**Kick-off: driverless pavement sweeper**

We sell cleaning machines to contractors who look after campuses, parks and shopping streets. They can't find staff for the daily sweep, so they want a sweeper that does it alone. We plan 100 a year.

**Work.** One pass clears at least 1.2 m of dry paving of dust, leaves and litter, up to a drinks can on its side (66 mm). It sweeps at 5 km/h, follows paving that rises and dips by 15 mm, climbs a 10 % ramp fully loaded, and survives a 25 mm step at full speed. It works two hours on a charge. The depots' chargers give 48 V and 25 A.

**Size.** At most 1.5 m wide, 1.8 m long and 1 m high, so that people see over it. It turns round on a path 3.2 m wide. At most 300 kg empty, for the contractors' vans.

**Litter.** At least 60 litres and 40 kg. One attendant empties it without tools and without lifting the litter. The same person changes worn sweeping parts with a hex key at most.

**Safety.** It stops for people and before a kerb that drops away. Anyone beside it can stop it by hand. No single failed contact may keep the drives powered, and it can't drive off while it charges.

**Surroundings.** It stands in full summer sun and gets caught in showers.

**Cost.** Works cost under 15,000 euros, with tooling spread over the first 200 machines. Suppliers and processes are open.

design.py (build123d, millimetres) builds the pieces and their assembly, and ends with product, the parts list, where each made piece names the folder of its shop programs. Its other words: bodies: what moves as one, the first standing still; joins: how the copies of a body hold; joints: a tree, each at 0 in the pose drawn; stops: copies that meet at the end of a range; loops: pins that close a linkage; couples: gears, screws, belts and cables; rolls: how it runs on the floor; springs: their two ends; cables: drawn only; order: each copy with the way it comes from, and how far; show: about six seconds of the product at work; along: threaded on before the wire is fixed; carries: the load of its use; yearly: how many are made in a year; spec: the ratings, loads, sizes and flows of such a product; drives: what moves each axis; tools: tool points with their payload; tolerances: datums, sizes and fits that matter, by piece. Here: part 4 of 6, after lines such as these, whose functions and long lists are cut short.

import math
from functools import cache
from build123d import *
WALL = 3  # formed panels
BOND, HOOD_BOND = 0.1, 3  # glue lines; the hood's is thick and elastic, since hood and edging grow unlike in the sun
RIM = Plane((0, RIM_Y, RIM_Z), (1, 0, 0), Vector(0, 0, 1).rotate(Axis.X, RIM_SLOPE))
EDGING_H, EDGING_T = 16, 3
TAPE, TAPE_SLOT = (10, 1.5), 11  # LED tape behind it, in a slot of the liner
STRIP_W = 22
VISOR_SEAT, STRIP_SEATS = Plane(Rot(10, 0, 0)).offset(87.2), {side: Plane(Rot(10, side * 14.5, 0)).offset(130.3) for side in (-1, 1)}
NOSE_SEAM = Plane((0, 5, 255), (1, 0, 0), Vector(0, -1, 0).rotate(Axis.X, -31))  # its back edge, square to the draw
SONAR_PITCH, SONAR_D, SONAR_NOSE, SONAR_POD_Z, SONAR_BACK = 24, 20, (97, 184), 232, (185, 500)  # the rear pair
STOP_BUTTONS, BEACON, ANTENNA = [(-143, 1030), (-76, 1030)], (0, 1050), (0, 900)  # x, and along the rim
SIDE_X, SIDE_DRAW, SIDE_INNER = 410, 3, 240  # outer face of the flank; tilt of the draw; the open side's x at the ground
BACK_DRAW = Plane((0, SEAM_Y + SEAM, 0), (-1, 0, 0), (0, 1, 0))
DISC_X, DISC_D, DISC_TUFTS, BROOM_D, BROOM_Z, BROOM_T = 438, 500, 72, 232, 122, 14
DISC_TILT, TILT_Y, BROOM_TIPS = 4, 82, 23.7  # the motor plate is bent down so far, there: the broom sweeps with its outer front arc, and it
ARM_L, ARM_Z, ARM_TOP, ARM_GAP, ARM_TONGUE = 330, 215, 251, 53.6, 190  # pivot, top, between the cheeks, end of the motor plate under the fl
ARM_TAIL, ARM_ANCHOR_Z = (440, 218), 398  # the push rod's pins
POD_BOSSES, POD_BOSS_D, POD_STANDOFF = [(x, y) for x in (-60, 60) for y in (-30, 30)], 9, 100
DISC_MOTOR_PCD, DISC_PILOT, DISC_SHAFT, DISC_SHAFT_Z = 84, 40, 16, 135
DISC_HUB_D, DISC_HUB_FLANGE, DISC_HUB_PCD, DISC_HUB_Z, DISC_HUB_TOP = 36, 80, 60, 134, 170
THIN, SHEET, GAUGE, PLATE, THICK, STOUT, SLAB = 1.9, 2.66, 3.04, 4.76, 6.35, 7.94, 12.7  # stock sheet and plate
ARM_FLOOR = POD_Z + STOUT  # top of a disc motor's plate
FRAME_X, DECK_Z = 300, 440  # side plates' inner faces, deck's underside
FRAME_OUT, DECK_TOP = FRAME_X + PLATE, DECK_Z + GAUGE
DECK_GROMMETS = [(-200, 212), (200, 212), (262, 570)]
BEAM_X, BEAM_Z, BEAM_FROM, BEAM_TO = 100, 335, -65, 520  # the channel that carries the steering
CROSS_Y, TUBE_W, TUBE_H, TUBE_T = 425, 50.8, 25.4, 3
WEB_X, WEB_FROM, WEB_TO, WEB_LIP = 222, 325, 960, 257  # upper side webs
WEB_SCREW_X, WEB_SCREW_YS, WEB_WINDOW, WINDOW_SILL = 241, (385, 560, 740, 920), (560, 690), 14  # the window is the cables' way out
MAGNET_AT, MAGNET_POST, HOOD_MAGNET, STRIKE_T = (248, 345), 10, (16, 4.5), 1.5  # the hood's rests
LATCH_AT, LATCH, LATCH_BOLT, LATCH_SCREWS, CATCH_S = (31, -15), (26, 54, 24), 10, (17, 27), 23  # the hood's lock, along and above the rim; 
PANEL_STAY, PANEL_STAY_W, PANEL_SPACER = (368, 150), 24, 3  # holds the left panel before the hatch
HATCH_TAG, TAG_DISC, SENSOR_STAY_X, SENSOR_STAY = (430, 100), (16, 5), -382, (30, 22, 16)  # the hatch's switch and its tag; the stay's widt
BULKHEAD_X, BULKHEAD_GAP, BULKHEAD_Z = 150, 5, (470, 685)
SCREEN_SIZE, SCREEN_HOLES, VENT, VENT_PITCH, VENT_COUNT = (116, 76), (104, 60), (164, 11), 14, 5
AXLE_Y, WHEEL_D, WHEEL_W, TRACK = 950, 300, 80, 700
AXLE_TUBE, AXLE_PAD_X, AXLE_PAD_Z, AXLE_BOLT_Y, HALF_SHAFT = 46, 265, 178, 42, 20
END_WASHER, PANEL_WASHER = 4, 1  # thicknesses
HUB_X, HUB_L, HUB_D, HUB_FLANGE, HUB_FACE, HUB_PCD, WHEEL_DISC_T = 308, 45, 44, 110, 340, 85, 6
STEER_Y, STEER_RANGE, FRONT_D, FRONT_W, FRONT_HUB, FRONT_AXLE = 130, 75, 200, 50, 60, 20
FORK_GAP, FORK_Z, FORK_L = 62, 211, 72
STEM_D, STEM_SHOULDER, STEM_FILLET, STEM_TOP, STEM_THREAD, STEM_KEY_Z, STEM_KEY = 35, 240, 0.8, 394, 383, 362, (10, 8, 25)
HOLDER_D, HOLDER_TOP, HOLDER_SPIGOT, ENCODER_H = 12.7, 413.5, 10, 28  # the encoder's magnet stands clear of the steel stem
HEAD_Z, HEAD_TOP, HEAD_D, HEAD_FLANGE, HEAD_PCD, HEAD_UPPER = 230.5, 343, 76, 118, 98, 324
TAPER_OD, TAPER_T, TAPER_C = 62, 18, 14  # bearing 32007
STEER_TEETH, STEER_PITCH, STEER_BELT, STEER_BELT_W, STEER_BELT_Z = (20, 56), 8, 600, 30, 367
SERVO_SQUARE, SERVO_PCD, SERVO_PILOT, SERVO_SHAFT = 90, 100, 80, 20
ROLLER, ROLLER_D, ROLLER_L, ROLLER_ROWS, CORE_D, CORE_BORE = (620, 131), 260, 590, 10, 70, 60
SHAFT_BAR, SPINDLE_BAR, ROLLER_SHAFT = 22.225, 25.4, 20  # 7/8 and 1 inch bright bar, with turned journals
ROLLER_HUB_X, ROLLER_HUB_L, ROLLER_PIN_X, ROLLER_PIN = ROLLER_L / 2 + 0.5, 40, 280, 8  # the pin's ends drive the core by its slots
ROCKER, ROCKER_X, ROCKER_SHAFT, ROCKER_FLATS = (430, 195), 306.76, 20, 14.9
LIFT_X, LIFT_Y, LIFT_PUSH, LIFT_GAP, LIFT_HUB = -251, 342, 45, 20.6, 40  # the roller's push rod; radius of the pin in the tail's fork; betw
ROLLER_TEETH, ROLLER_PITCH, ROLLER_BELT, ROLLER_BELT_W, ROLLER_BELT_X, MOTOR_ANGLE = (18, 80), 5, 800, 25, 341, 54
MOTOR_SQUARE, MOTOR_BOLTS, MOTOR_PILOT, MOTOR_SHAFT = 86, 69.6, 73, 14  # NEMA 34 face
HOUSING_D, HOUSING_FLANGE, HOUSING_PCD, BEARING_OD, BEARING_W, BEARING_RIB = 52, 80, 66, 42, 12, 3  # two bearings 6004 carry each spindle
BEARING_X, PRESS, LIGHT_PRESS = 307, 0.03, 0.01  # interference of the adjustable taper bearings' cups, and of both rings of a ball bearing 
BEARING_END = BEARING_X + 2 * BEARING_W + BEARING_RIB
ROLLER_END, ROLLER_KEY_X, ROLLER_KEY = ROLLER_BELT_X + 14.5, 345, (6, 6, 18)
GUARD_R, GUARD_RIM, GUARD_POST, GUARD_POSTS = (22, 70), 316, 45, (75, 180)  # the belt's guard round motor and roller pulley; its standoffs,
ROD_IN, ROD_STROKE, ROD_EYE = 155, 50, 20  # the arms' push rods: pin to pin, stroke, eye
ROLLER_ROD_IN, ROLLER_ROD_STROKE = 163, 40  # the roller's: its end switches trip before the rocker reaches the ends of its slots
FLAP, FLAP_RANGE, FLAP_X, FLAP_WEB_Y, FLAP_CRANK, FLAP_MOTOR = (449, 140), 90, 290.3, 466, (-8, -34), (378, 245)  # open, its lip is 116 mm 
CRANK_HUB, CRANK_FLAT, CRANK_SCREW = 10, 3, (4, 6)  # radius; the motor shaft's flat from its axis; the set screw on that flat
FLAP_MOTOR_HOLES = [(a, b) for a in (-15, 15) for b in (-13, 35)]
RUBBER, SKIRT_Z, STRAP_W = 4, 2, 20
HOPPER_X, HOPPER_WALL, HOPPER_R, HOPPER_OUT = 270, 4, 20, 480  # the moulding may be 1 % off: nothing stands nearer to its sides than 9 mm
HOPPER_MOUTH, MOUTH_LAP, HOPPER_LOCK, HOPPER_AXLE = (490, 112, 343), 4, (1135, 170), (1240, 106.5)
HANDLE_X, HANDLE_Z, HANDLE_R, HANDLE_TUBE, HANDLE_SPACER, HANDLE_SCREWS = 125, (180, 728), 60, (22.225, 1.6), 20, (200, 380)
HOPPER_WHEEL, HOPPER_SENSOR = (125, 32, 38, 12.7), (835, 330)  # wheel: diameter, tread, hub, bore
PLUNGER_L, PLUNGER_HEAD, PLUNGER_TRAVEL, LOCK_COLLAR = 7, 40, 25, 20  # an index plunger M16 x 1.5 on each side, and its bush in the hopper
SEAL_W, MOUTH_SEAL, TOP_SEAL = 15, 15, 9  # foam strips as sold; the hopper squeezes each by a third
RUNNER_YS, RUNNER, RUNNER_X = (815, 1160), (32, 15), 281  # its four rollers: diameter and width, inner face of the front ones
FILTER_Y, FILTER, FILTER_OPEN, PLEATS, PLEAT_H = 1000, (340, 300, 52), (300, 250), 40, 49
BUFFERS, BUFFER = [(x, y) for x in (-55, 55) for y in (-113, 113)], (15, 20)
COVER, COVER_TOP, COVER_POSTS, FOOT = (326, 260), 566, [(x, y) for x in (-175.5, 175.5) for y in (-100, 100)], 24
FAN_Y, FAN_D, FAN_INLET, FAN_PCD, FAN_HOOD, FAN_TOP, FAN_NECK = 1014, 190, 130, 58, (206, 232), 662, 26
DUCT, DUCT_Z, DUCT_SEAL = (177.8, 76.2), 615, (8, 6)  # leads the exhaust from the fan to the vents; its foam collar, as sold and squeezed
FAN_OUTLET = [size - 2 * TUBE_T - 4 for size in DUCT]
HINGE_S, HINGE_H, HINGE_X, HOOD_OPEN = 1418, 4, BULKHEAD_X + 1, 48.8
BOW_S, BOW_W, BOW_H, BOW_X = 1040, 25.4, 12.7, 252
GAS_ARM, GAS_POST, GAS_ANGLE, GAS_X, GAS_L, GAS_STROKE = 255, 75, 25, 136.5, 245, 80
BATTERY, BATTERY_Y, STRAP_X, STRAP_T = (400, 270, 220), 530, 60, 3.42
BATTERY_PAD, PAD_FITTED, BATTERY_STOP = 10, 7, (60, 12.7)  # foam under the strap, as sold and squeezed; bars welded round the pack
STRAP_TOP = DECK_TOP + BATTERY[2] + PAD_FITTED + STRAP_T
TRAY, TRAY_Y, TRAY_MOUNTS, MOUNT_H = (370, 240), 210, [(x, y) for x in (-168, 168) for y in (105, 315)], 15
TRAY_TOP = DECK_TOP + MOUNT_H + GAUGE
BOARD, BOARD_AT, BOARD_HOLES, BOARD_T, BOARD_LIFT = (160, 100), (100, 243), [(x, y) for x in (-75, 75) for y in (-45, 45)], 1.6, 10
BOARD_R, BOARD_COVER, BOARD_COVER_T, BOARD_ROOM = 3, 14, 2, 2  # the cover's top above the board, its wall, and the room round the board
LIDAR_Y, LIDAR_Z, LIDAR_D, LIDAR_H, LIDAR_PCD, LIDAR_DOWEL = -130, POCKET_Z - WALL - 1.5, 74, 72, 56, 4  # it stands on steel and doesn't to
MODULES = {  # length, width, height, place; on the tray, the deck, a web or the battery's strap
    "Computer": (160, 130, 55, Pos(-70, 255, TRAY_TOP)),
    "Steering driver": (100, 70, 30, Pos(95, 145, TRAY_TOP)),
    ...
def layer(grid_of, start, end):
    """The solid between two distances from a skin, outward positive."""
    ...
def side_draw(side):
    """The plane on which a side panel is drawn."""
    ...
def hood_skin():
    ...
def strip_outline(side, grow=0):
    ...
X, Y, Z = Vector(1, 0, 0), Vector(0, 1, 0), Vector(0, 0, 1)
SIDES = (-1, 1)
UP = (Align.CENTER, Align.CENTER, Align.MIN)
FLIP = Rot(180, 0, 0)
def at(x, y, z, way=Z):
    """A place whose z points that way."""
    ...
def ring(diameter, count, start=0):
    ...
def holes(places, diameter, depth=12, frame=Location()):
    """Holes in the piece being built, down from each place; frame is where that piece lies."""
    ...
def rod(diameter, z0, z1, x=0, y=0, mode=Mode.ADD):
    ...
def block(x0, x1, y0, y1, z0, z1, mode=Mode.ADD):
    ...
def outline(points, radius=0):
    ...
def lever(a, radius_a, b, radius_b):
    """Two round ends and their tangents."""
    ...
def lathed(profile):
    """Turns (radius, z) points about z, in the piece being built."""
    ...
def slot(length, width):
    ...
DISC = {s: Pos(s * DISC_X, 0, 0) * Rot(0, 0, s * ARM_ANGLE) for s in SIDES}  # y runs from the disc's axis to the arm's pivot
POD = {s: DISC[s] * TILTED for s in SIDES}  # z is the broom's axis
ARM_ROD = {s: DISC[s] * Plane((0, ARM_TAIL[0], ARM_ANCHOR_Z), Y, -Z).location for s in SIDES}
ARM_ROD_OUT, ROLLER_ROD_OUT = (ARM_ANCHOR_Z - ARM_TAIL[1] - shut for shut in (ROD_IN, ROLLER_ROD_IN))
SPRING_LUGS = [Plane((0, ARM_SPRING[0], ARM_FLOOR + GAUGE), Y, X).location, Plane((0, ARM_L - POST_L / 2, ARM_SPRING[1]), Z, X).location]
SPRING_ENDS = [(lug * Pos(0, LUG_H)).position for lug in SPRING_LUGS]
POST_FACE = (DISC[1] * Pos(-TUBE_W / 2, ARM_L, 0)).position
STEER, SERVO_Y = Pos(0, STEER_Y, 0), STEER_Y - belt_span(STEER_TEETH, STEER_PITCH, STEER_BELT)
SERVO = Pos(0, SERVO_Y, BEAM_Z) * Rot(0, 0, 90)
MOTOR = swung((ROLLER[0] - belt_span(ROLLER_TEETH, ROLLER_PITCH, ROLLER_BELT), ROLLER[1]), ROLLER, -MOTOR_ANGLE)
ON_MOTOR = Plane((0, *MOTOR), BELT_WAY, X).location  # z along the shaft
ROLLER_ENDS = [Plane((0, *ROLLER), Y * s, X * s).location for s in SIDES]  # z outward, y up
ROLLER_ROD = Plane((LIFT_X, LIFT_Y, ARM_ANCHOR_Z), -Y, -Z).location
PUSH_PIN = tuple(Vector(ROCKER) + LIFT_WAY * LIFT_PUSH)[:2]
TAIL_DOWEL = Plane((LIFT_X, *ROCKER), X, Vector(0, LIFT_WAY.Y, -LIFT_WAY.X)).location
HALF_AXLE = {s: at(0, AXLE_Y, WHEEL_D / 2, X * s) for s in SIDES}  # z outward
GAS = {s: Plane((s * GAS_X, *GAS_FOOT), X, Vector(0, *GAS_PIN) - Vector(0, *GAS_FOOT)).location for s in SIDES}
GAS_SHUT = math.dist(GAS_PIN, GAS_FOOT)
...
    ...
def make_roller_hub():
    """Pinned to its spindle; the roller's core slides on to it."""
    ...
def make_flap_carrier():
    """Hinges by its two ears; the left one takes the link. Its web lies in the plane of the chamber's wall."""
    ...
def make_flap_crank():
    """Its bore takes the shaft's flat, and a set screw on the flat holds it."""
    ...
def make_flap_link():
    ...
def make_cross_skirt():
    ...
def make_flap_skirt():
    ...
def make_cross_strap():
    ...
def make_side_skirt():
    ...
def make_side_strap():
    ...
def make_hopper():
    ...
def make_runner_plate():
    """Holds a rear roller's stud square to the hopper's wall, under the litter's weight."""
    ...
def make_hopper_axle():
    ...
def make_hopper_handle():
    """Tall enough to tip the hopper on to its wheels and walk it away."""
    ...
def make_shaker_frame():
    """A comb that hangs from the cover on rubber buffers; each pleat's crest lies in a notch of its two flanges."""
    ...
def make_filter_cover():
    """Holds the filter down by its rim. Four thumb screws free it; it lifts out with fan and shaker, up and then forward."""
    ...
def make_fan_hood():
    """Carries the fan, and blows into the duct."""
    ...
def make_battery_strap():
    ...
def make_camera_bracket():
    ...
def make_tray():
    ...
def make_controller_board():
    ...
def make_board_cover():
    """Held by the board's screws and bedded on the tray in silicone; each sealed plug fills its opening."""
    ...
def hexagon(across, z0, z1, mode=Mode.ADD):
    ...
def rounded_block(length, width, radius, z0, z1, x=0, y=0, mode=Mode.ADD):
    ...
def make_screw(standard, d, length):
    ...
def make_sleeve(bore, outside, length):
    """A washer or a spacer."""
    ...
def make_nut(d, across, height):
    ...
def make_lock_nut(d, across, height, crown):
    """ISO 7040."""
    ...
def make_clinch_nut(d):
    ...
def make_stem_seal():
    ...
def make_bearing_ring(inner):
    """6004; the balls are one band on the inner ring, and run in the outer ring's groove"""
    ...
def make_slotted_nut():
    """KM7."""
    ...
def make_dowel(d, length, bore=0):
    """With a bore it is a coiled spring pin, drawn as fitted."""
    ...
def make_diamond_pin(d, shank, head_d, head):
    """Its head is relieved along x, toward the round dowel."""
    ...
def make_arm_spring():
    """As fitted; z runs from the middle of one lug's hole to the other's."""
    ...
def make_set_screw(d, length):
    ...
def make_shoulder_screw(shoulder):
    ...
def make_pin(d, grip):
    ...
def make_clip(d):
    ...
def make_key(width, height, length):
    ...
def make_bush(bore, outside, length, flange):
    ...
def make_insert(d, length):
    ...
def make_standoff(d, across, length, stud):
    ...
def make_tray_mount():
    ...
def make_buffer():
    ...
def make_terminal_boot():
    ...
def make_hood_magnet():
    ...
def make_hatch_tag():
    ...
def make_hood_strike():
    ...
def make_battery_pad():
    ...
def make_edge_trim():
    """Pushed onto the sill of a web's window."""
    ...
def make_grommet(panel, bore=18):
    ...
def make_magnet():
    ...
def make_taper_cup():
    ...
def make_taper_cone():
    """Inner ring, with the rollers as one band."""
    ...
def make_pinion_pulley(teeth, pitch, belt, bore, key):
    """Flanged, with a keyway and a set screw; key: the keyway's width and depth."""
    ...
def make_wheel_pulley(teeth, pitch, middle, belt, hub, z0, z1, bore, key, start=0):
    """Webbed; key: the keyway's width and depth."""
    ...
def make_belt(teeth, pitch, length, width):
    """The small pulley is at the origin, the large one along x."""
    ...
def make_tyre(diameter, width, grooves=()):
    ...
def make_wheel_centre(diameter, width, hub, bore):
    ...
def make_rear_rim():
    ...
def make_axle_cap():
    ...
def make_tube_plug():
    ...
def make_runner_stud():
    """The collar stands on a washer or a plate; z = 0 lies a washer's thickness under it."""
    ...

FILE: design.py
def make_runner():
    (diameter, width), seat = RUNNER, RUNNER_X - HOPPER_X
    with BuildPart() as runner:
        rod(diameter, seat, seat + width)
        fillet(runner.edges().filter_by(GeomType.CIRCLE), 2)
        rod(10.1, seat, seat + width, mode=Mode.SUBTRACT)
        rod(16, seat + width - 3, seat + width, mode=Mode.SUBTRACT)
    return runner.part


# ---------------------------------------------------------------- bought: motors and actuators
def motor_shaft(diameter, z0, z1, key, key_at):
    """In the piece being built; key: width, how far it stands out, length."""
    rod(diameter, z0, z1)
    extrude(Plane((0, 0, key_at), Z, X) * slot(key[2], key[0]), amount=diameter / 2 + key[1])


def make_disc_motor():
    face = ARM_FLOOR
    with BuildPart() as motor:
        lathed([(DISC_SHAFT / 2 + 0.05, face - 5), (DISC_PILOT / 2, face - 5), (DISC_PILOT / 2, face), (50, face), (50, face + 40), (46, face + 44), (40, face + 44), (40, face + 94), (36, face + 98),
                (0, face + 98), (0, face + 30), (DISC_SHAFT / 2 + 0.05, face + 30)])
        block(-10, 10, 30, 50, face + 60, face + 80)  # socket
        holes(disc_motor_screws, 6, STOUT + 12)
    return motor.part


def make_disc_motor_shaft():
    with BuildPart() as shaft:
        motor_shaft(DISC_SHAFT, DISC_SHAFT_Z, ARM_FLOOR + 29, (5, 2, 25), DISC_HUB_TOP - 17)
        rod(22, DISC_HUB_TOP, ARM_FLOOR - 5.2)
        rod(8, DISC_SHAFT_Z, DISC_SHAFT_Z + 20, mode=Mode.SUBTRACT)
    return shaft.part


def make_transaxle():
    """Its origin is on the axle; x is the machine's."""
    top, motor = AXLE_PAD_Z - WHEEL_D / 2, (-110, 0)
    along = lambda y, x: at(x, y, 0, X)
    with BuildPart() as case:
        extrude(Plane.YZ * lever((0, 0), 75, motor, 54), amount=45, both=True)
        fillet(case.faces().filter_by(Axis.X).edges(), 8)
        for diameter, y, x0, x1 in ((AXLE_TUBE, 0, 5 - HUB_X, HUB_X - 5), (80, 0, -80, 80), (104, motor[0], -205, -45), (90, motor[0], -255, -205)):  # tubes, differential, motor, brake
            with Locations(along(y, x0)):
                Cylinder(diameter / 2, x1 - x0, align=UP)
        block(-190, -140, motor[0] - 18, motor[0] + 18, 40, 66)  # terminals
        extrude(Plane.YZ.offset(-220) * lever((motor[0], 42), 8, (55, 58), 6), amount=6)  # the brake's hand release, reached with the hopper out; drawn fixed
        for s in SIDES:
            rounded_block(50, 2 * AXLE_BOLT_Y + 24, 8, top - 15, top, s * AXLE_PAD_X)
        holes([at(s * (HUB_X - 5), 0, 0, X * s) for s in SIDES], HALF_SHAFT + 0.1, 250)
        holes(screws("Axle bolt"), 11, 16, Pos(0, AXLE_Y, WHEEL_D / 2))
    return case.part


def make_half_shaft():
    end = HUB_X + HUB_L - 1
    with BuildPart() as shaft:
        motor_shaft(HALF_SHAFT, HUB_X - 254, end, (6, 2.5, 32), HUB_X + HUB_L / 2)
        rod(28, HUB_X - 4.8, HUB_X)
        rod(8, end - 20, end, mode=Mode.SUBTRACT)
    return shaft.part


def make_servo():
    """Gearbox face on z = 0."""
    with BuildPart() as servo:
        rounded_block(SERVO_SQUARE, SERVO_SQUARE, 10, -14, 0)
        rod(80, -95, -14)
        rounded_block(60, 60, 8, -181, -95)
        rod(54, -205, -181)  # encoder
        block(-12, 12, -42, -30, -175, -145)  # sockets
        rod(SERVO_PILOT, 0, 3)
        holes([Pos(0, 0, 3)], SERVO_SHAFT + 0.1, 33)
        holes(ring(SERVO_PCD, 4, 45), 6, 12)
    return servo.part


def make_servo_shaft():
    with BuildPart() as shaft:
        motor_shaft(SERVO_SHAFT, -29, 46, (6, 2.5, 32), 27)
    return shaft.part


def make_roller_motor():
    """NEMA 34 face on z = 0."""
    with BuildPart() as motor:
        rounded_block(MOTOR_SQUARE, MOTOR_SQUARE, 12, -14, 0)
        rounded_block(MOTOR_SQUARE - 2, MOTOR_SQUARE - 2, 22, -135, -14)
        rod(76, -150, -135)
        rod(MOTOR_PILOT, 0, 2)
        holes([Pos(0, 0, 2)], MOTOR_SHAFT + 0.1, 42)
        holes([Pos(a * MOTOR_BOLTS / 2, b * MOTOR_BOLTS / 2) for a in SIDES for b in SIDES], 6, 12)
    return motor.part


def make_roller_motor_shaft():
    with BuildPart() as shaft:
        motor_shaft(MOTOR_SHAFT, -39, 45, (5, 2, 28), 28)
    return shaft.part

def make_push_rod_case():
    """The rear pin runs along y through the origin; the motor lies at -x."""
    low, high, top, offset_ = ROD_EYE / 2 + 4, 44, ROD_IN - 18, 38
    with BuildPart() as case:
        extrude(Pos(-offset_ / 2, 0, low) * slot(offset_ + 44, 44), amount=high - low)
        fillet(case.faces().filter_by(Axis.Z).edges(), 2.5)
        extrude(Plane.XZ * lever((0, 0), ROD_EYE / 2, (0, low + 2), ROD_EYE / 2), amount=ROD_EYE / 2, both=True)
        rod(34, high, high + 58, -offset_)
        rod(33, high, top - 14)
        rod(36, top - 14, top)
        rod(ROD_EYE + 0.3, high - 2, top, mode=Mode.SUBTRACT)
        holes([at(0, ROD_EYE / 2, 0, Y)], 8.2, ROD_EYE)
    return case.part


def make_push_rod(shut):
    with BuildPart() as ram:
        rod(ROD_EYE, 44, shut + ROD_EYE / 2)
        chamfer(ram.edges().group_by(Axis.Z)[-1], 2)
        holes([at(0, ROD_EYE / 2, shut, Y)], 8.2, ROD_EYE)
    return ram.part


def make_worm_motor():
    with BuildPart() as motor:
        rounded_block(58, 40, 3, -33, 0, -11)
        with Locations(at(-92, 0, -16.5, X)):
            Cylinder(31.5 / 2, 52, align=UP)
        rod(13, 0, 1)
        holes([Pos(0, 0, 1)], 8.1, 31)
        holes([Pos(-b, a) for a, b in FLAP_MOTOR_HOLES], 4, 6)
    return motor.part


def make_worm_motor_shaft():
    with BuildPart() as shaft:
        rod(8, -29, 15)
        block(CRANK_FLAT, 5, -4, 4, 3, 15, Mode.SUBTRACT)
    return shaft.part


def make_fan_stator():
    """Hangs from z = 0."""
    with BuildPart() as stator:
        rod(72, -FAN_NECK, 0)
        rod(56, -FAN_NECK - 34, -FAN_NECK)
        holes(ring(FAN_PCD, 4, 45), 4, 8)
    return stator.part


def make_fan_rotor():
    top, foot = -FAN_NECK - 1, COVER_TOP + 2 - FAN_TOP + THIN
    with BuildPart() as rotor:
        lathed([(28.1, top), (FAN_D / 2, top), (FAN_D / 2, top - 2), (36, top - 2), (36, top - 37), (0, top - 37), (0, top - 33.2), (28.1, top - 33.2)])
        lathed([(FAN_INLET / 2, foot), (FAN_INLET / 2 + 2, foot), (FAN_INLET / 2 + 2, foot + 8), (FAN_D / 2, foot + 8), (FAN_D / 2, foot + 10), (FAN_INLET / 2, foot + 10)])
        with BuildSketch(Plane.XY.offset(foot + 10)):
            with BuildLine(mode=Mode.PRIVATE) as blade:
                ThreePointArc((FAN_INLET / 2 + 2, 0), (76, 22), (77, 50))
            with PolarLocations(0, 7):
                SlotArc(blade.edge(), 2)
        extrude(amount=top - 2 - foot - 10)
    return rotor.part


def make_shaker():
    with BuildPart() as shaker:
        rounded_block(30, 86, 5, 0, 4)
        block(-15, 15, -14, 14, 4, 16)
        with Locations(at(0, 0, 26, X)):
            Cylinder(20, 76)
        holes(screws("Shaker screw"), 5.5, 5, SHAKER)
    return shaker.part


def gas_eye(z, way):
    extrude(Plane.YZ * lever((0, z), 8, (0, z + way * 17), 5), amount=5, both=True)
    holes([at(5, 0, z, X)], 8.1, 10)


def make_gas_tube():
    with BuildPart() as tube:
        lathed([(0, 20), (7, 20), (9, 22), (9, 141), (8, 142), (4.1, 142), (4.1, 126), (7, 126), (7, 25), (0, 25)])
        gas_eye(0, 1)
    return tube.part


def make_gas_rod():
    """Extended; its piston meets the tube's guide."""
    with BuildPart() as ram:
        rod(8, 126, GAS_L - 20)
        rod(13.8, 118, 126)
        gas_eye(GAS_L, -1)
    return ram.part


def make_plunger_body():
    with BuildPart() as body:
        rod(16, -PLUNGER_L, 0)
        hexagon(19, 0, 8)
        rod(16, 8, PLUNGER_HEAD)
        rod(8.1, -PLUNGER_L, PLUNGER_HEAD, mode=Mode.SUBTRACT)
    return body.part


def make_plunger_pin():
    tip = -PLUNGER_L - PLUNGER_TRAVEL
    with BuildPart() as pin:
        lathed([(0, tip), (3, tip), (4, tip + 2), *((r, PLUNGER_HEAD + z) for r, z in ((4, 0), (9.5, 0), (9.5, 12), (15.5, 18), (15.5, 24), (10, 29), (0, 29)))])
    return pin.part


def make_hopper_tag():
    with BuildPart() as tag:
        hexagon(22, 0, LOCK_COLLAR)
        rod(16, -14, 0)
    return tag.part


def make_hopper_bush():
    with BuildPart() as bush:
        add(make_hopper_tag())
        rod(10, -6, LOCK_COLLAR, mode=Mode.SUBTRACT)
    return bush.part


def make_barrel_sensor(front):
    """M18 x 1, 50 long; front: how far its face lies along z."""
    with BuildPart() as sensor:
        rod(18, front - 50, front)
    return sensor.part


def make_latch_case():
    """Its origin is the middle of the front lower edge."""
    width, length, height = LATCH
    with BuildPart() as case:
        block(-width / 2, width / 2, 0, length, 0, height)
        rounded_block(2 * LATCH_SCREWS[0] + 10, length, 2, 0, 3, 0, length / 2)
        block(-LATCH_BOLT / 2 - 0.1, LATCH_BOLT / 2 + 0.1, 0, 35, (height - LATCH_BOLT) / 2 - 0.1, (height + LATCH_BOLT) / 2 + 0.1, Mode.SUBTRACT)
        holes(screws("Latch screw"), 4.5, 4, HOOD_LATCH)
    return case.part


def make_latch_bolt():
    """The catch pushes it back by its bevel as the hood shuts."""
    low, high = (LATCH[2] - LATCH_BOLT) / 2, (LATCH[2] + LATCH_BOLT) / 2
    with BuildPart() as bolt:
        extrude(Plane.YZ * outline([(-LATCH_BOLT, low), (25, low), (25, high), (-2, high), (-LATCH_BOLT, low + 1)]), amount=LATCH_BOLT / 2, both=True)
    return bolt.part


# ---------------------------------------------------------------- bought: brushes and filter
def make_broom():
    """A moulded back with a skirt of tufts."""
    def tufts(z, outer, notch):
        with BuildSketch(Plane.XY.offset(z)) as shape:
            turn = 360 / DISC_TUFTS
            add(outline([tuple(Vector(r, 0).rotate(Axis.Z, (k + part) * turn))[:2] for k in range(DISC_TUFTS) for r, part in ((outer - notch, 0), (outer, 0.2), (outer, 0.8))]))
        return shape.sketch

    with BuildPart() as broom:
        loft([tufts(BROOM_TIPS, DISC_D / 2, 7), tufts(BROOM_Z, BROOM_D / 2 - 0.5, 5)], ruled=True)
        with Locations((0, 0, BROOM_TIPS)):
            Cone(DISC_D / 2 - 55, BROOM_D / 2 - 35, BROOM_Z - BROOM_TIPS, align=UP, mode=Mode.SUBTRACT)
        rod(BROOM_D, BROOM_Z, BROOM_Z + BROOM_T)
        rod(DISC_HUB_D + 0.5, BROOM_Z, BROOM_Z + BROOM_T, mode=Mode.SUBTRACT)
        holes(broom_screws, 6.6, 20)
    return broom.part


def make_roller_brush():
    root, tip = CORE_D / 2 - 1, ROLLER_D / 2 - 0.3
    with BuildPart() as brush:
        with BuildSketch():
            Circle(CORE_D / 2)
            with PolarLocations(0, ROLLER_ROWS):
                Polygon((root, -3), (tip, -8), (tip, 8), (root, 3), align=None)
            Circle(CORE_BORE / 2, mode=Mode.SUBTRACT)
        extrude(amount=ROLLER_L / 2, both=True)
        with BuildSketch(Plane.XZ):  # driving slots
            with Locations((0, -ROLLER_L / 2), (0, ROLLER_L / 2)):
                SlotOverall(ROLLER_L - 2 * ROLLER_PIN_X + 14, ROLLER_PIN + 0.5, rotation=90)
        extrude(amount=CORE_D / 2, both=True, mode=Mode.SUBTRACT)
    return brush.part


def make_filter():
    """Its 6 mm foam gasket is drawn as part of the frame, squeezed to 4 by the posts' length"""
    (width, length), high, pleats = FILTER_OPEN, PLEAT_H, 2 * PLEATS
    folds = [(length * (k / pleats - 0.5), 3 + (high - 6) * (k % 2)) for k in range(pleats + 1)]
    with BuildPart() as panel:
        rounded_block(*FILTER[:2], 4, 0, FILTER[2])
        block(-width / 2, width / 2, -length / 2, length / 2, 0, FILTER[2], Mode.SUBTRACT)
        extrude(Plane.YZ * outline(folds + [(y, z + 3) for y, z in folds[::-1]]), amount=width / 2, both=True)
    return panel.part


def make_foam_seal(width, height, thickness, wide=SEAL_W, radius=20):
    """Round an opening; drawn as sold, into what squeezes it."""
    with BuildPart() as seal:
        rounded_block(width + 2 * wide, height + 2 * wide, radius + wide, 0, thickness)
        rounded_block(width, height, radius, 0, thickness, mode=Mode.SUBTRACT)
    return seal.part


# ---------------------------------------------------------------- bought: electrics
BATTERY_POSTS = [(s * 130, BATTERY[1] / 2 - 25) for s in SIDES]


def make_battery():
    length, width, height = BATTERY
    with BuildPart() as battery:
        rounded_block(length, width, 8, 0, height)
        fillet(battery.edges().group_by(Axis.Z)[-1], 5)
        for s in SIDES:
            block(s * length / 2 - 12, s * length / 2 + 12, -55, 55, height - 60, height - 30, Mode.SUBTRACT)  # hand holds
        for x, y in BATTERY_POSTS:
            rod(20, height, height + 14, x, y)
    return battery.part


def make_module(name):
    """A flanged case with its terminals on top."""
    length, width, height, place = MODULES[name]
    body = length - 24
    with BuildPart() as module:
        rounded_block(length, width, 4, 0, 3)
        if name.startswith("Contactor"):
            rod(width, 3, height - 10)
            for s in SIDES:
                rod(10, height - 10, height, 0, s * 14)
        elif name == "Isolator":
            rounded_block(body, width, 8, 3, height - 18)
            rod(36, height - 18, height - 12)
            rounded_block(10, 40, 4, height - 12, height)
            for s in SIDES:
                rod(10, height - 18, height - 12, s * 26)
        else:
            rounded_block(body, width, 3, 3, height)
            for k in range(1, int(body // 8) if width >= 70 else 0):  # cooling fins
                block(8 * k - body / 2 - 2, 8 * k - body / 2 + 2, -width / 2, width / 2 - 22, height - 7, height, Mode.SUBTRACT)
            block(4 - body / 2, body / 2 - 4, width / 2 - 17, width / 2 - 5, height - 4, height, Mode.SUBTRACT)  # the row of keyed sockets
        holes(module_feet(name), 4.5, 4, place)
    return module.part


def make_lidar():
    r = LIDAR_D / 2
    with BuildPart() as lidar:
        lathed([(0, 0), (r, 0), (r, 22), (r - 2, 23), (r - 3.5, LIDAR_H - 12), (r - 2, LIDAR_H - 11), (r - 2, LIDAR_H - 3), (r - 5, LIDAR_H), (0, LIDAR_H)])
        holes([p * FLIP for p in ring(LIDAR_PCD, 4, 45)], 4, 8)
        holes([p * FLIP for p in ring(LIDAR_PCD, 2)], LIDAR_DOWEL + 0.03, 6)
    return lidar.part


def make_camera():
    with BuildPart() as camera:
        rounded_block(40, 30, 4, 0, 24)
        rod(18, 24, 38)
        holes(screws("Camera screw"), 4, SHEET + 7, CAMERA)
    return camera.part


def make_sonar():
    """Sender and receiver stand through the panel."""
    with BuildPart() as sonar:
        rounded_block(2 * SONAR_PITCH, SONAR_D + 1, 3, -20, -7.5)
        for s in SIDES:
            rod(SONAR_D - 0.2, -7.5, 2, s * SONAR_PITCH / 2)
            rod(SONAR_D - 5, 1, 2, s * SONAR_PITCH / 2, mode=Mode.SUBTRACT)
    return sonar.part


def make_encoder():
    """Hangs from z = 0 over the stem's magnet."""
    with BuildPart() as encoder:
        rod(36, -ENCODER_H, 0)
        holes(screws("Encoder screw"), 4, GAUGE + 7, STEER * ON_DECK)
    return encoder.part


def make_stop_body():
    with BuildPart() as body:
        lathed([(0, -42), (10, -42), (10, -14), (11, -14), (11, 0), (23, 0), (23, 3), (16, 12), (0, 12)])
    return body.part


def make_stop_head():
    with BuildPart() as head:
        rod(40, 20, 36)
        fillet(head.edges().group_by(Axis.Z)[-1], 9)
        rod(18, 12, 20)
    return head.part


def make_beacon():
    with BuildPart() as beacon:
        rod(60, 0, 46)
        fillet(beacon.edges().group_by(Axis.Z)[-1], 22)
        rod(22, -18, 0)
    return beacon.part


def make_antenna():
    with BuildPart() as antenna:
        with BuildSketch(Plane.XZ):
            with BuildLine():
                dome = Spline((80, 4), (62, 13), (0, 18), tangents=((-0.5, 1), (-1, 0)))
                Polyline(dome @ 1, (0, -18), (11, -18), (11, 0), (80, 0), dome @ 0)
            make_face()
        revolve(axis=Axis.Z)
    return antenna.part


def make_led_tape(side):
    with BuildPart() as tape:
        add(layer(hood_skin, -TAPE[1], 0))
        extrude(strip_outline(side, (TAPE[0] - STRIP_W) / 2), amount=300, dir=Z, mode=Mode.INTERSECT)
    return tape.part


def make_screen():
    with BuildPart() as screen:
        rounded_block(*SCREEN_SIZE, 5, 0, 12)
        rounded_block(SCREEN_SIZE[0] - 20, SCREEN_SIZE[1] - 20, 2, 11, 12, mode=Mode.SUBTRACT)
        holes(screws("Screen screw"), 4, GAUGE + 7, SCREEN)
    return screen.part


def make_socket():
    with BuildPart() as socket:
        lathed([(0, -26), (12, -26), (12, 0), (18, 0), (18, 3), (15, 3), (15, 16), (0, 16)])  # with its cap
    return socket.part


def make_key_switch():
    with BuildPart() as switch:
        lathed([(0, -42), (10, -42), (10, -14), (11, -14), (11, 0), (14.5, 0), (14.5, 3), (12, 10), (0, 10)])
        block(-1, 1, -4, 4, 4, 10, Mode.SUBTRACT)
    return switch.part


# ---------------------------------------------------------------- assembly
def placed(piece, places):
    return [piece.moved(place) for place in places]


fitted = lambda name, washer=0: placed(make_screw(*SCREWS[name][:3]), shifted(screws(name), washer))
pivots = lambda name: placed(make_shoulder_screw(PIVOTS[name][0]), PIVOTS[name][2])
pivot_spacers = lambda name: placed(make_sleeve(8.2, 13, PIVOTS[name][1]), PIVOTS[name][2])
pins = lambda name: placed(make_pin(*PINS[name][:2]), PINS[name][2])
clip_places = lambda name: [p * Pos(0, 0, -PINS[name][1]) * FLIP for p in PINS[name][2]]
clips = lambda *names: placed(make_clip(PINS[names[0]][0]), [p for name in names for p in clip_places(name)])
clinch_nuts = lambda d: placed(make_clinch_nut(d), [place for _, place in clinched(d)])
module = lambda name: MODULES[name][3] * make_module(name)
shifted = lambda places, z: [p * Pos(0, 0, z) for p in places]
in_key_seat = lambda radius, z: Plane((radius, 0, z), Z, X).location

if __name__ == "__main__":
    here, pods, axles = Location(), POD.values(), HALF_AXLE.values()
    assembly = Compound(children=[
        # frame
        here * make_deck(),  # Deck-1
        here * make_side_plate_left(),  # Left side plate-1
        here * make_side_plate_right(),  # Right side plate-1
        here * make_steering_beam(),  # Steering beam-1
        here * make_beam_end(),  # Beam end-1
        Pos(0, CROSS_Y, DECK_Z - TUBE_H / 2) * make_cross_tube(),  # Cross tube-1
        Pos(0, POST_FACE.Y, BEAM_Z - TUBE_W / 2) * make_pivot_beam(),  # Pivot beam-1
        *placed(make_pivot_post(), on_discs([Pos(0, ARM_L, 0)])),  # Pivot post
        *placed(make_anchor(), [*on_discs([Pos(0, ARM_TAIL[0], 0)]), Pos(LIFT_X, LIFT_Y, 0)]),  # Anchor
        here * make_lidar_bracket(),  # Lidar bracket-1
        here * make_nose_carrier(),  # Nose carrier-1
        here * make_chamber_roof(),  # Chamber roof-1
        here * make_chamber_back(),  # Chamber back-1
        MOUTH * make_mouth_plate(),  # Mouth plate-1
        here * make_panel_stay(),  # Panel stay-1
        here * make_sensor_stay(),  # Sensor stay-1
        *placed(make_battery_stop(), shifted(BATTERY_STOPS, BATTERY_STOP[1] / 2)),  # Battery stop
        *placed(make_axle_pad(), [Pos(s * AXLE_PAD_X, AXLE_Y, AXLE_PAD_Z) * Rot(0, 0, 90 - 90 * s) for s in SIDES]),  # Axle pad
        here * make_hopper_guide_left(),  # Left hopper guide-1
        here * make_hopper_guide_right(),  # Right hopper guide-1
        here * make_upper_web_left(),  # Left web-1
        here * make_upper_web_right(),  # Right web-1
        here * make_bulkhead(),  # Bulkhead-1
        here * make_exhaust_duct(),  # Exhaust duct-1
        *clinch_nuts(4),  # Clinch nut M4
        *clinch_nuts(5),  # Clinch nut M5
        *clinch_nuts(6),  # Clinch nut M6
        # shell
        RIM.location * make_hood(),  # Hood-1
        RIM.location * make_hood_liner(),  # Hood liner-1
        RIM.location * VISOR_SEAT.location * make_visor(),  # Visor-1
        RIM.location * STRIP_SEATS[-1].location * make_light_strip_left(),  # Left light strip-1
        RIM.location * STRIP_SEATS[1].location * make_light_strip_right(),  # Right light strip-1
        RIM.location * make_led_tape(-1),  # Left LED tape-1
        RIM.location * make_led_tape(1),  # Right LED tape-1
        RIM.location * make_edging(),  # Edging-1
        RIM.location * make_tail_edging(),  # Tail edging-1
        RIM.location * make_hood_bond(),  # Hood bond-1
        RIM.location * make_hood_seal(),  # Hood seal-1
        RIM.location * Plane.XZ.offset(-CATCH_S - PLATE).location * make_hood_catch(),  # Hood catch-1
        HOOD_LATCH * make_latch_case(),  # Hood lock-1
        HOOD_LATCH * make_latch_bolt(),  # Hood lock bolt-1
        *fitted("Latch screw"),  # Latch screw
        RIM.location * Pos(0, BOW_S, EDGING_H - EDGING_T - BOW_H / 2) * make_hood_bow(),  # Hood bow-1
        *placed(make_hinge_arm(), [RIM.location * at(x, 0, 0, X) for x in (-HINGE_X - THICK, HINGE_X)]),  # Hinge arm
        *pins("Hinge pin"),  # Hinge pin
        *placed(make_gas_tube(), GAS.values()),  # Gas spring tube
        *placed(make_gas_rod(), shifted(GAS.values(), GAS_SHUT - GAS_L)),  # Gas spring rod
        *pivots("Gas foot pivot"),  # Gas foot pivot
        *pivot_spacers("Gas foot pivot"),  # Gas foot spacer
        *pivots("Gas arm pivot"),  # Gas arm pivot
        *pivot_spacers("Gas arm pivot"),  # Gas arm spacer
        *placed(make_nut(6, 10, 3), JAM_NUTS),  # Jam nut
        *placed(make_standoff(6, 10, MAGNET_POST, 10), MAGNET_SEATS),  # Magnet post
        *placed(make_hood_magnet(), shifted(MAGNET_SEATS, MAGNET_POST)),  # Hood magnet
        *placed(make_hood_strike(), shifted(MAGNET_SEATS, MAGNET_POST + HOOD_MAGNET[1])),  # Hood strike
        *placed(make_stop_body(), [ON_ROOF[p] for p in STOP_BUTTONS]),  # Stop button
        *placed(make_stop_head(), [ON_ROOF[p] for p in STOP_BUTTONS]),  # Stop button head
        ON_ROOF[BEACON] * make_beacon(),  # Beacon-1
        ON_ROOF[ANTENNA] * make_antenna(),  # Antenna-1
        *placed(make_nut(22, 26, 4), ROOF_NUTS + far_side([KEY_SWITCH], GAUGE)),  # Roof nut
        NOSE_SEAM.location * make_nose(),  # Nose-1
        here * make_lidar_pocket(),  # Lidar pocket-1
        here * make_nose_pad_left(),  # Left nose pad-1
        here * make_nose_pad_right(),  # Right nose pad-1
        *fitted("Nose screw"),  # Nose screw
        here * make_chin_pad(),  # Chin pad-1
        *fitted("Chin screw"),  # Chin screw
        side_draw(-1).location * make_side_panel_left(),  # Left side panel-1
        side_draw(1).location * make_side_panel_right(),  # Right side panel-1
        side_draw(-1).location * make_hatch(),  # Hatch-1
        TAG_SEAT * Pos(0, 0, -WALL - BOND - TAG_DISC[1]) * make_hatch_tag(),  # Hatch tag-1
        *placed(make_standoff(5, 8, SIDE_X - WALL - FRAME_OUT, 5), shifted(screws("Flank screw") + screws("Hatch screw"), FRAME_OUT - SIDE_X)),  # Flank standoff
        *fitted("Hatch screw", PANEL_WASHER),  # Hatch screw
        STAY_SEAT * Pos(0, 0, -WALL - PANEL_SPACER) * make_sleeve(5.3, 9, PANEL_SPACER),  # Stay spacer-1
        *fitted("Stay screw", PANEL_WASHER),  # Stay screw
        *fitted("Flank screw", PANEL_WASHER),  # Flank screw
        *fitted("Flange screw", PANEL_WASHER),  # Flange screw
        BACK_DRAW.location * make_rear_cover(),  # Rear cover-1
        *placed(make_sleeve(5.3, 12, BULKHEAD_GAP), shifted(screws("Rear cover screw"), -WALL - BULKHEAD_GAP)),  # Rear cover spacer
        *fitted("Rear cover screw", PANEL_WASHER),  # Rear cover screw
        *placed(make_sleeve(5.3, 15, PANEL_WASHER), PANEL_SEATS),  # Panel washer
        # disc brushes
        *placed(make_bush(12, 14, 7, 20), ARM_BUSHES),  # Arm bush
        *placed(make_brush_arm(), DISC.values()),  # Brush arm
        *placed(make_motor_plate(), pods),  # Motor plate
        *placed(make_arm_link(), on_discs([at(k * (LINK_OUT - GAUGE / 2), 0, 0, X) for k in SIDES])),  # Arm link
        *placed(make_spring_lug(), on_discs(SPRING_LUGS)),  # Spring lug
        *placed(make_arm_spring(), on_discs([Plane(SPRING_ENDS[0], X, SPRING_ENDS[1] - SPRING_ENDS[0]).location])),  # Arm spring
        *placed(make_pod_cover(), pods),  # Pod cover
        *placed(make_insert(4, 8), POD_POSTS),  # Pod insert
        *placed(make_standoff(4, 7, POD_STANDOFF, 6), POD_POSTS),  # Pod standoff
        *fitted("Pod screw"),  # Pod screw
        *placed(make_disc_motor(), pods),  # Disc motor
        *placed(make_disc_motor_shaft(), pods),  # Disc motor shaft
        *fitted("Disc motor screw"),  # Disc motor screw
        *placed(make_disc_hub(), pods),  # Disc hub
        *fitted("Disc hub screw"),  # Disc hub screw
        *placed(make_brush_plate(), pods),  # Brush plate
        *placed(make_broom(), pods),  # Broom
        *fitted("Broom screw"),  # Broom screw
        *pins("Arm pin"),  # Arm pin
        *clips("Arm pin"),  # Arm clip
        *pins("Tail pin"),  # Tail pin
        *placed(make_sleeve(8.2, 13, 16), TAIL_SPACERS),  # Tail spacer
        *pins("Anchor pin"),  # Anchor pin
        *clips("Tail pin", "Hinge pin", "Anchor pin", "Lift pin"),  # Pin clip
        *placed(make_push_rod_case(), ARM_ROD.values()),  # Push rod case
        *placed(make_push_rod(ROD_IN), shifted(ARM_ROD.values(), ARM_ROD_OUT)),  # Push rod
        ROLLER_ROD * make_push_rod_case(),  # Roller push rod case-1
        ROLLER_ROD * Pos(0, 0, ROLLER_ROD_OUT) * make_push_rod(ROLLER_ROD_IN),  # Roller push rod-1
        # traction
        Pos(0, AXLE_Y, WHEEL_D / 2) * make_transaxle(),  # Transaxle-1
        *placed(make_half_shaft(), axles),  # Half shaft
        *fitted("Axle bolt"),  # Axle bolt
        *placed(make_wheel_hub(), axles),  # Wheel hub
        *fitted("Hub screw"),  # Hub screw
        *placed(make_rear_rim(), axles),  # Rear rim
        *placed(make_tyre(WHEEL_D, WHEEL_W, (-18, 0, 18)), shifted(axles, TRACK / 2)),  # Rear tyre
        *fitted("Wheel bolt"),  # Wheel bolt
        *placed(make_sleeve(8.4, 24, END_WASHER), END_WASHERS + INNER_WASHERS + RUNNER_WASHERS),  # Large washer
        # steering
        STEER * make_steering_head(),  # Steering head-1
        *fitted("Head screw"),  # Head screw
        *placed(make_taper_cup(), TAPERS),  # Steering bearing cup
        *placed(make_taper_cone(), TAPERS),  # Steering bearing cone
        STEER * Pos(0, 0, HEAD_Z + 0.5) * make_stem_seal(),  # Stem seal-1
        STEER * make_stem(),  # Stem-1
        STEER * make_fork_crown(),  # Fork crown-1
        *placed(make_fork_blade(), [STEER * Pos(x, 0, 0) for x in (-FORK_GAP / 2 - THICK, FORK_GAP / 2)]),  # Fork blade
        at(0, STEER_Y, FRONT_D / 2, X) * make_wheel_centre(FRONT_D, FRONT_W, FRONT_HUB, FRONT_AXLE),  # Front wheel-1
        at(0, STEER_Y, FRONT_D / 2, X) * make_tyre(FRONT_D, FRONT_W),  # Front tyre-1
        at(-FORK_GAP / 2, STEER_Y, FRONT_D / 2, X) * make_sleeve(12.2, FRONT_AXLE, FORK_GAP),  # Front axle tube-1
        *fitted("Front axle"),  # Front axle
        at(-FORK_GAP / 2 - THICK, STEER_Y, FRONT_D / 2, -X) * make_lock_nut(12, 18, 10.8, 14.4),  # Front axle nut-1
        STEER * in_key_seat(STEM_D / 2 - 5, STEM_KEY_Z) * make_key(*STEM_KEY),  # Stem key-1
        STEER * make_wheel_pulley(STEER_TEETH[1], STEER_PITCH, STEER_BELT_Z, STEER_BELT_W, 50, HEAD_UPPER + TAPER_T, STEM_THREAD, STEM_D, (STEM_KEY[0], 3.3), 0.5),  # Stem pulley-1
        STEER * Pos(0, 0, STEM_THREAD) * make_slotted_nut(),  # Stem nut-1
        STEER * make_magnet_holder(),  # Magnet holder-1
        STEER * Pos(0, 0, HOLDER_TOP - 3) * make_magnet(),  # Magnet-1
        SERVO * make_servo(),  # Servo-1
        SERVO * make_servo_shaft(),  # Servo shaft-1
        *fitted("Servo screw"),  # Servo screw
        SERVO_PULLEY * make_pinion_pulley(STEER_TEETH[0], STEER_PITCH, STEER_BELT_W, SERVO_SHAFT, (6, 2.8)),  # Servo pulley-1
        *placed(make_set_screw(5, 5), [SERVO_PULLEY * set_screw_at(SERVO_SHAFT), MOTOR_PULLEY * set_screw_at(MOTOR_SHAFT)]),  # Set screw
        STEER_BELT_AT * make_belt(STEER_TEETH, STEER_PITCH, STEER_BELT, STEER_BELT_W),  # Steering belt-1
        here * make_steering_lid(),  # Steering lid-1
        STEER * ON_DECK * make_encoder(),  # Steering encoder-1
        *fitted("Encoder screw"),  # Encoder screw
        *fitted("Lid screw"),  # Lid screw

        # roller
        *placed(make_bush(ROCKER_SHAFT, 23, 11.5, 30), [at(s * FRAME_OUT, *ROCKER, X * s) for s in SIDES]),  # Rocker bush
        at(0, *ROCKER, X) * make_rocker_shaft(),  # Rocker shaft-1
        here * make_rocker_arm_left(),  # Left rocker arm-1
        here * make_rocker_arm_right(),  # Right rocker arm-1
        *fitted("Rocker screw"),  # Rocker screw
        *fitted("Rocker knob"),  # Rocker knob
        here * make_rocker_tail(),  # Rocker tail-1
        TAIL_DOWEL * Pos(0, 0, -LIFT_HUB / 2) * make_dowel(6, LIFT_HUB, 3.5),  # Tail dowel-1
        *placed(make_roller_link(), [at(LIFT_X + k * (LIFT_OUT - GAUGE / 2), 0, 0, X) for k in SIDES]),  # Roller link
        *pins("Lift pin"),  # Lift pin
        *placed(make_sleeve(8.2, 13, 3.5), [at(LIFT_X + k * (SLAB / 2 + 0.3), *PUSH_PIN, X * k) for k in SIDES]),  # Lift spacer
        *placed(make_bearing_housing(), ROLLER_ENDS),  # Bearing housing
        *fitted("Housing screw"),  # Housing screw
        *placed(make_bearing_ring(inner=False), ROLLER_BEARINGS),  # Roller bearing outer ring
        *placed(make_bearing_ring(inner=True), ROLLER_BEARINGS),  # Roller bearing inner ring
        *placed(make_sleeve(ROLLER_SHAFT + 0.1, 28, BEARING_RIB), shifted(ROLLER_ENDS, BEARING_X + BEARING_W)),  # Bearing spacer
        ROLLER_ENDS[1] * make_roller_shaft(),  # Roller shaft-1
        ROLLER_ENDS[0] * make_idler_shaft(),  # Idler shaft-1
        *placed(make_roller_hub(), ROLLER_ENDS),  # Roller hub
        ROLLER_ENDS[1] * make_roller_brush(),  # Roller brush-1
        *placed(make_dowel(ROLLER_PIN, CORE_D, 4.6), [end * at(0, -CORE_D / 2, ROLLER_PIN_X, Y) for end in ROLLER_ENDS]),  # Roller pin
        ROLLER_ENDS[1] * in_key_seat(ROLLER_SHAFT / 2 - 3.5, ROLLER_KEY_X) * make_key(*ROLLER_KEY),  # Roller key-1
        ROLLER_ENDS[1] * make_wheel_pulley(ROLLER_TEETH[1], ROLLER_PITCH, ROLLER_BELT_X, ROLLER_BELT_W, 28.5, BEARING_END, ROLLER_END + 0.5, ROLLER_SHAFT, (ROLLER_KEY[0], 2.8)),  # Roller pulley-1
        *fitted("Roller end screw"),  # Roller end screw
        at(ROCKER_X, *MOTOR, X) * make_roller_motor(),  # Roller motor-1
        ON_MOTOR * Pos(0, 0, ROCKER_X) * make_roller_motor_shaft(),  # Roller motor shaft-1
        *fitted("Motor screw"),  # Motor screw
        MOTOR_PULLEY * make_pinion_pulley(ROLLER_TEETH[0], ROLLER_PITCH, ROLLER_BELT_W, MOTOR_SHAFT, (5, 2.3)),  # Motor pulley-1
        ON_MOTOR * Pos(0, 0, ROLLER_BELT_X) * make_belt(ROLLER_TEETH, ROLLER_PITCH, ROLLER_BELT, ROLLER_BELT_W),  # Roller belt-1
        *placed(make_standoff(5, 8, GUARD_POST, 6), shifted(screws("Guard screw"), -THIN - GUARD_POST)),  # Guard standoff
        ON_MOTOR * make_belt_guard(),  # Belt guard-1
        *fitted("Guard screw"),  # Guard screw
        here * make_roller_door(),  # Roller door-1
        DOOR_TAB * make_door_tab(),  # Door tab-1
        *fitted("Door screw"),  # Door screw
        *fitted("Door thumb screw"),  # Door thumb screw
        *placed(make_nut(6, 10, 5.2), PIVOT_NUTS),  # Pivot nut
        # flap and skirts
        here * make_flap_carrier(),  # Flap carrier-1
        *pivots("Flap pivot"),  # Flap pivot
        *pivot_spacers("Flap pivot"),  # Flap pivot spacer
        WORM * make_worm_motor(),  # Flap motor-1
        at(-FRAME_OUT, *FLAP_MOTOR, X) * make_worm_motor_shaft(),  # Flap motor shaft-1
        *fitted("Flap motor screw"),  # Flap motor screw
        CRANK * make_flap_crank(),  # Flap crank-1
        CRANK * at(CRANK_FLAT + CRANK_SCREW[1], 0, THICK / 2, X) * make_set_screw(*CRANK_SCREW),  # Crank screw-1
        at(0.3 - FLAP_X, 0, 0, X) * make_flap_link(),  # Flap link-1
        *pins("Lever pin"),  # Lever pin
        *pins("Crank pin"),  # Crank pin
        *clips("Lever pin", "Crank pin"),  # Link clip
        CROSS_SKIRTS[0] * make_flap_skirt(),  # Flap skirt-1
        CROSS_SKIRTS[1] * make_cross_skirt(),  # Cross skirt-1
        *placed(make_cross_strap(), CROSS_STRAPS),  # Cross strap
        *fitted("Flap skirt screw"),  # Flap skirt screw
        *fitted("Rear skirt screw"),  # Rear skirt screw
        *placed(make_side_skirt(), SIDE_SKIRTS),  # Side skirt
        *placed(make_side_strap(), shifted(SIDE_SKIRTS, RUBBER)),  # Side strap
        *fitted("Side skirt screw"),  # Side skirt screw
        # hopper, filter and fan
        here * make_hopper(),  # Hopper-1
        at(0, *HOPPER_AXLE, X) * make_hopper_axle(),  # Hopper axle-1
        *placed(make_wheel_centre(*HOPPER_WHEEL), shifted(HOPPER_ENDS, HOPPER_WHEEL[2] / 2 + 0.4)),  # Hopper wheel
        *placed(make_tyre(*HOPPER_WHEEL[:2]), shifted(HOPPER_ENDS, HOPPER_WHEEL[2] / 2 + 0.4)),  # Hopper tyre
        *placed(make_axle_cap(), shifted(HOPPER_ENDS, HOPPER_WHEEL[2] + 0.8)),  # Axle cap
        here * make_hopper_handle(),  # Hopper handle-1
        *placed(make_tube_plug(), [Pos(s * HANDLE_X, HANDLE_Y, HANDLE_Z[0]) for s in SIDES]),  # Tube plug
        *placed(make_sleeve(8.4, 20, HANDLE_SPACER), HANDLE_SEATS),  # Handle spacer
        *fitted("Handle screw"),  # Handle screw
        *placed(make_lock_nut(8, 13, 6.8, 9.2), shifted(INNER_WASHERS, END_WASHER)),  # Handle nut
        *placed(make_runner_plate(), RUNNER_PLATES),  # Runner plate
        *fitted("Runner plate screw"),  # Runner plate screw
        *placed(make_runner_stud(), RUNNERS),  # Runner stud
        *placed(make_runner(), RUNNERS),  # Runner
        *placed(make_plunger_body(), PLUNGERS),  # Hopper lock
        *placed(make_plunger_pin(), PLUNGERS),  # Hopper lock pin
        *placed(make_hopper_bush(), HOPPER_BUSHES[:2]),  # Hopper bush
        HOPPER_BUSHES[2] * make_hopper_tag(),  # Hopper tag-1
        *placed(make_nut(16, 24, 8), far_side(HOPPER_BUSHES, HOPPER_WALL)),  # Lock nut
        SENSOR * FLIP * make_barrel_sensor(10),  # Hopper sensor-1
        HATCH_SENSOR * make_barrel_sensor(10),  # Hatch sensor-1
        *placed(make_nut(18, 24, 4), [SENSOR, *far_side([SENSOR], PLATE), *DROP_NUTS, HATCH_SENSOR, *far_side([HATCH_SENSOR], GAUGE)]),  # Sensor nut
        MOUTH * make_foam_seal(*HOPPER_MOUTH[:2], MOUTH_SEAL),  # Mouth seal-1
        at(0, FILTER_Y, DECK_Z, -Z) * make_foam_seal(*FILTER_OPEN, TOP_SEAL),  # Hopper seal-1
        Pos(0, FILTER_Y, DECK_TOP) * make_filter(),  # Filter-1
        *placed(make_standoff(5, 8, FILTER[2], 5), [ON_DECK * Pos(x, FILTER_Y + y) for x, y in COVER_POSTS]),  # Filter post
        *placed(make_buffer(), [ON_COMB * Pos(x, y) for x, y in BUFFERS]),  # Shaker buffer
        *fitted("Buffer screw"),  # Buffer screw
        ON_COMB * make_shaker_frame(),  # Shaker frame-1
        *fitted("Shaker frame screw"),  # Shaker frame screw
        SHAKER * make_shaker(),  # Shaker motor-1
        *fitted("Shaker screw"),  # Shaker screw
        Pos(0, FILTER_Y, 0) * make_filter_cover(),  # Filter cover-1
        *fitted("Filter cover screw"),  # Filter cover screw
        Pos(0, FAN_Y, 0) * make_fan_hood(),  # Fan hood-1
        *fitted("Fan hood screw"),  # Fan hood screw
        Pos(0, FAN_Y, FAN_TOP - THIN) * make_fan_stator(),  # Fan motor-1
        Pos(0, FAN_Y, FAN_TOP - THIN) * make_fan_rotor(),  # Fan wheel-1
        *fitted("Fan screw"),  # Fan screw
        Plane((0, DUCT_Y - DUCT_SEAL[1], DUCT_Z), -X, Y).location * make_foam_seal(*FAN_OUTLET, DUCT_SEAL[0], 10, 6),  # Duct seal-1
        # electrics
        Pos(0, BATTERY_Y, DECK_TOP) * make_battery(),  # Battery-1
        *placed(make_terminal_boot(), [Pos(x, BATTERY_Y + y, BATTERY_TOP) for x, y in BATTERY_POSTS]),  # Terminal boot
        Pos(0, BATTERY_Y, 0) * make_battery_strap(),  # Battery strap-1
        *placed(make_battery_pad(), [Pos(0, BATTERY_Y + s * (BATTERY[1] / 2 - 20), STRAP_TOP - STRAP_T) for s in SIDES]),  # Battery pad
        *fitted("Strap screw"),  # Strap screw
        *placed(make_tray_mount(), [ON_DECK * Pos(x, y) for x, y in TRAY_MOUNTS]),  # Tray mount
        here * make_tray(),  # Tray-1
        *fitted("Tray screw"),  # Tray screw
        *placed(make_standoff(3, 5.5, BOARD_LIFT, 6), shifted(screws("Board screw"), -BOARD_COVER - BOARD_T - BOARD_LIFT)),  # Board standoff
        Pos(*BOARD_AT, TRAY_TOP + BOARD_LIFT) * make_controller_board(),  # Controller board-1
        ON_BOARD * make_board_cover(),  # Board cover-1
        *fitted("Board screw"),  # Board screw
        module("Computer"),  # Computer-1
        module("Steering driver"),  # Steering driver-1
        module("Brush driver"),  # Brush driver-1
        module("Inertial unit"),  # Inertial unit-1
        module("Converter 12 V"),  # Converter 12 V-1
        module("Traction driver"),  # Traction driver-1
        *placed(make_module("Contactor-1"), [MODULES[f"Contactor-{k}"][3] for k in (1, 2)]),  # Contactor
        module("Precharge unit"),  # Precharge unit-1
        module("Charge relay"),  # Charge relay-1
        module("Sensor hub"),  # Sensor hub-1
        module("Fuse holder"),  # Fuse holder-1
        module("Isolator"),  # Isolator-1
        module("Safety relay"),  # Safety relay-1
        module("Converter 24 V"),  # Converter 24 V-1
        module("Roller driver"),  # Roller driver-1
        *fitted("Module screw"),  # Module screw
        LIDAR * make_lidar(),  # Lidar-1
        *fitted("Lidar screw"),  # Lidar screw
        LIDAR_DOWELS[0] * Pos(0, 0, -GAUGE) * make_dowel(LIDAR_DOWEL, 8),  # Lidar dowel-1
        LIDAR_DOWELS[1] * make_diamond_pin(LIDAR_DOWEL, 3, 3.9, 5),  # Diamond pin-1
        *placed(make_barrel_sensor(16), DROP_SENSORS),  # Drop sensor
        here * make_camera_bracket(),  # Camera bracket-1
        *fitted("Camera bracket screw"),  # Camera bracket screw
        CAMERA * make_camera(),  # Camera-1
        *fitted("Camera screw"),  # Camera screw
        *placed(make_sonar(), SONARS),  # Sonar
        SCREEN * make_screen(),  # Screen-1
        *fitted("Screen screw"),  # Screen screw
        SOCKET * make_socket(),  # Charging socket-1
        SOCKET * Pos(0, 0, -GAUGE) * FLIP * make_nut(24, 30, 4),  # Socket nut-1
        KEY_SWITCH * make_key_switch(),  # Key switch-1
        *placed(make_grommet(GAUGE), [ON_DECK * Pos(x, y) for x, y in DECK_GROMMETS]),  # Deck grommet
        LID_GROMMET * make_grommet(GAUGE, 5),  # Lid grommet-1
        *placed(make_edge_trim(), [Pos(s * (WEB_X + GAUGE / 2), sum(WEB_WINDOW) / 2, DECK_TOP + WINDOW_SILL) for s in SIDES]),  # Edge trim
        AXLE_GROMMET * make_grommet(PLATE),  # Axle grommet-1
        SHAKER_GROMMET * make_grommet(THIN),  # Shaker grommet-1
    ])


# ---------------------------------------------------------------- the product: pieces
COARSE = {3: 0.5, 4: 0.7, 5: 0.8, 6: 1, 8: 1.25, 10: 1.5}
BODY_PAINT, FRAME_PAINT = "#46525c paint", "#26282b paint"
xyz = lambda v: [round(c, 3) for c in (v.position if isinstance(v, Location) else Vector(v))]
way_of = lambda v: [round(c, 6) for c in v]


def made(material, finish, *names):
    return {name: {"folder": name.lower().replace(" ", "_"), "material": material, "finish": finish} for name in names}


def bought(name, material, finish, grams, *threads, **more):
    return {"bought": name, "material": material, "finish": finish, "grams": grams, "threads": [t for group in threads for t in group], **more}


def unit(name, **parts):
    """The parts of one bought unit."""
    return {piece.replace("_", " "): bought(name, *part) for piece, part in parts.items()}


def tapped(d, depth, places, pitch=None, male=False):
    return [{"male": male, "d": d, "pitch": pitch or COARSE[d], "from": xyz(p), "to": xyz(p * Pos(0, 0, -depth))} for p in places]
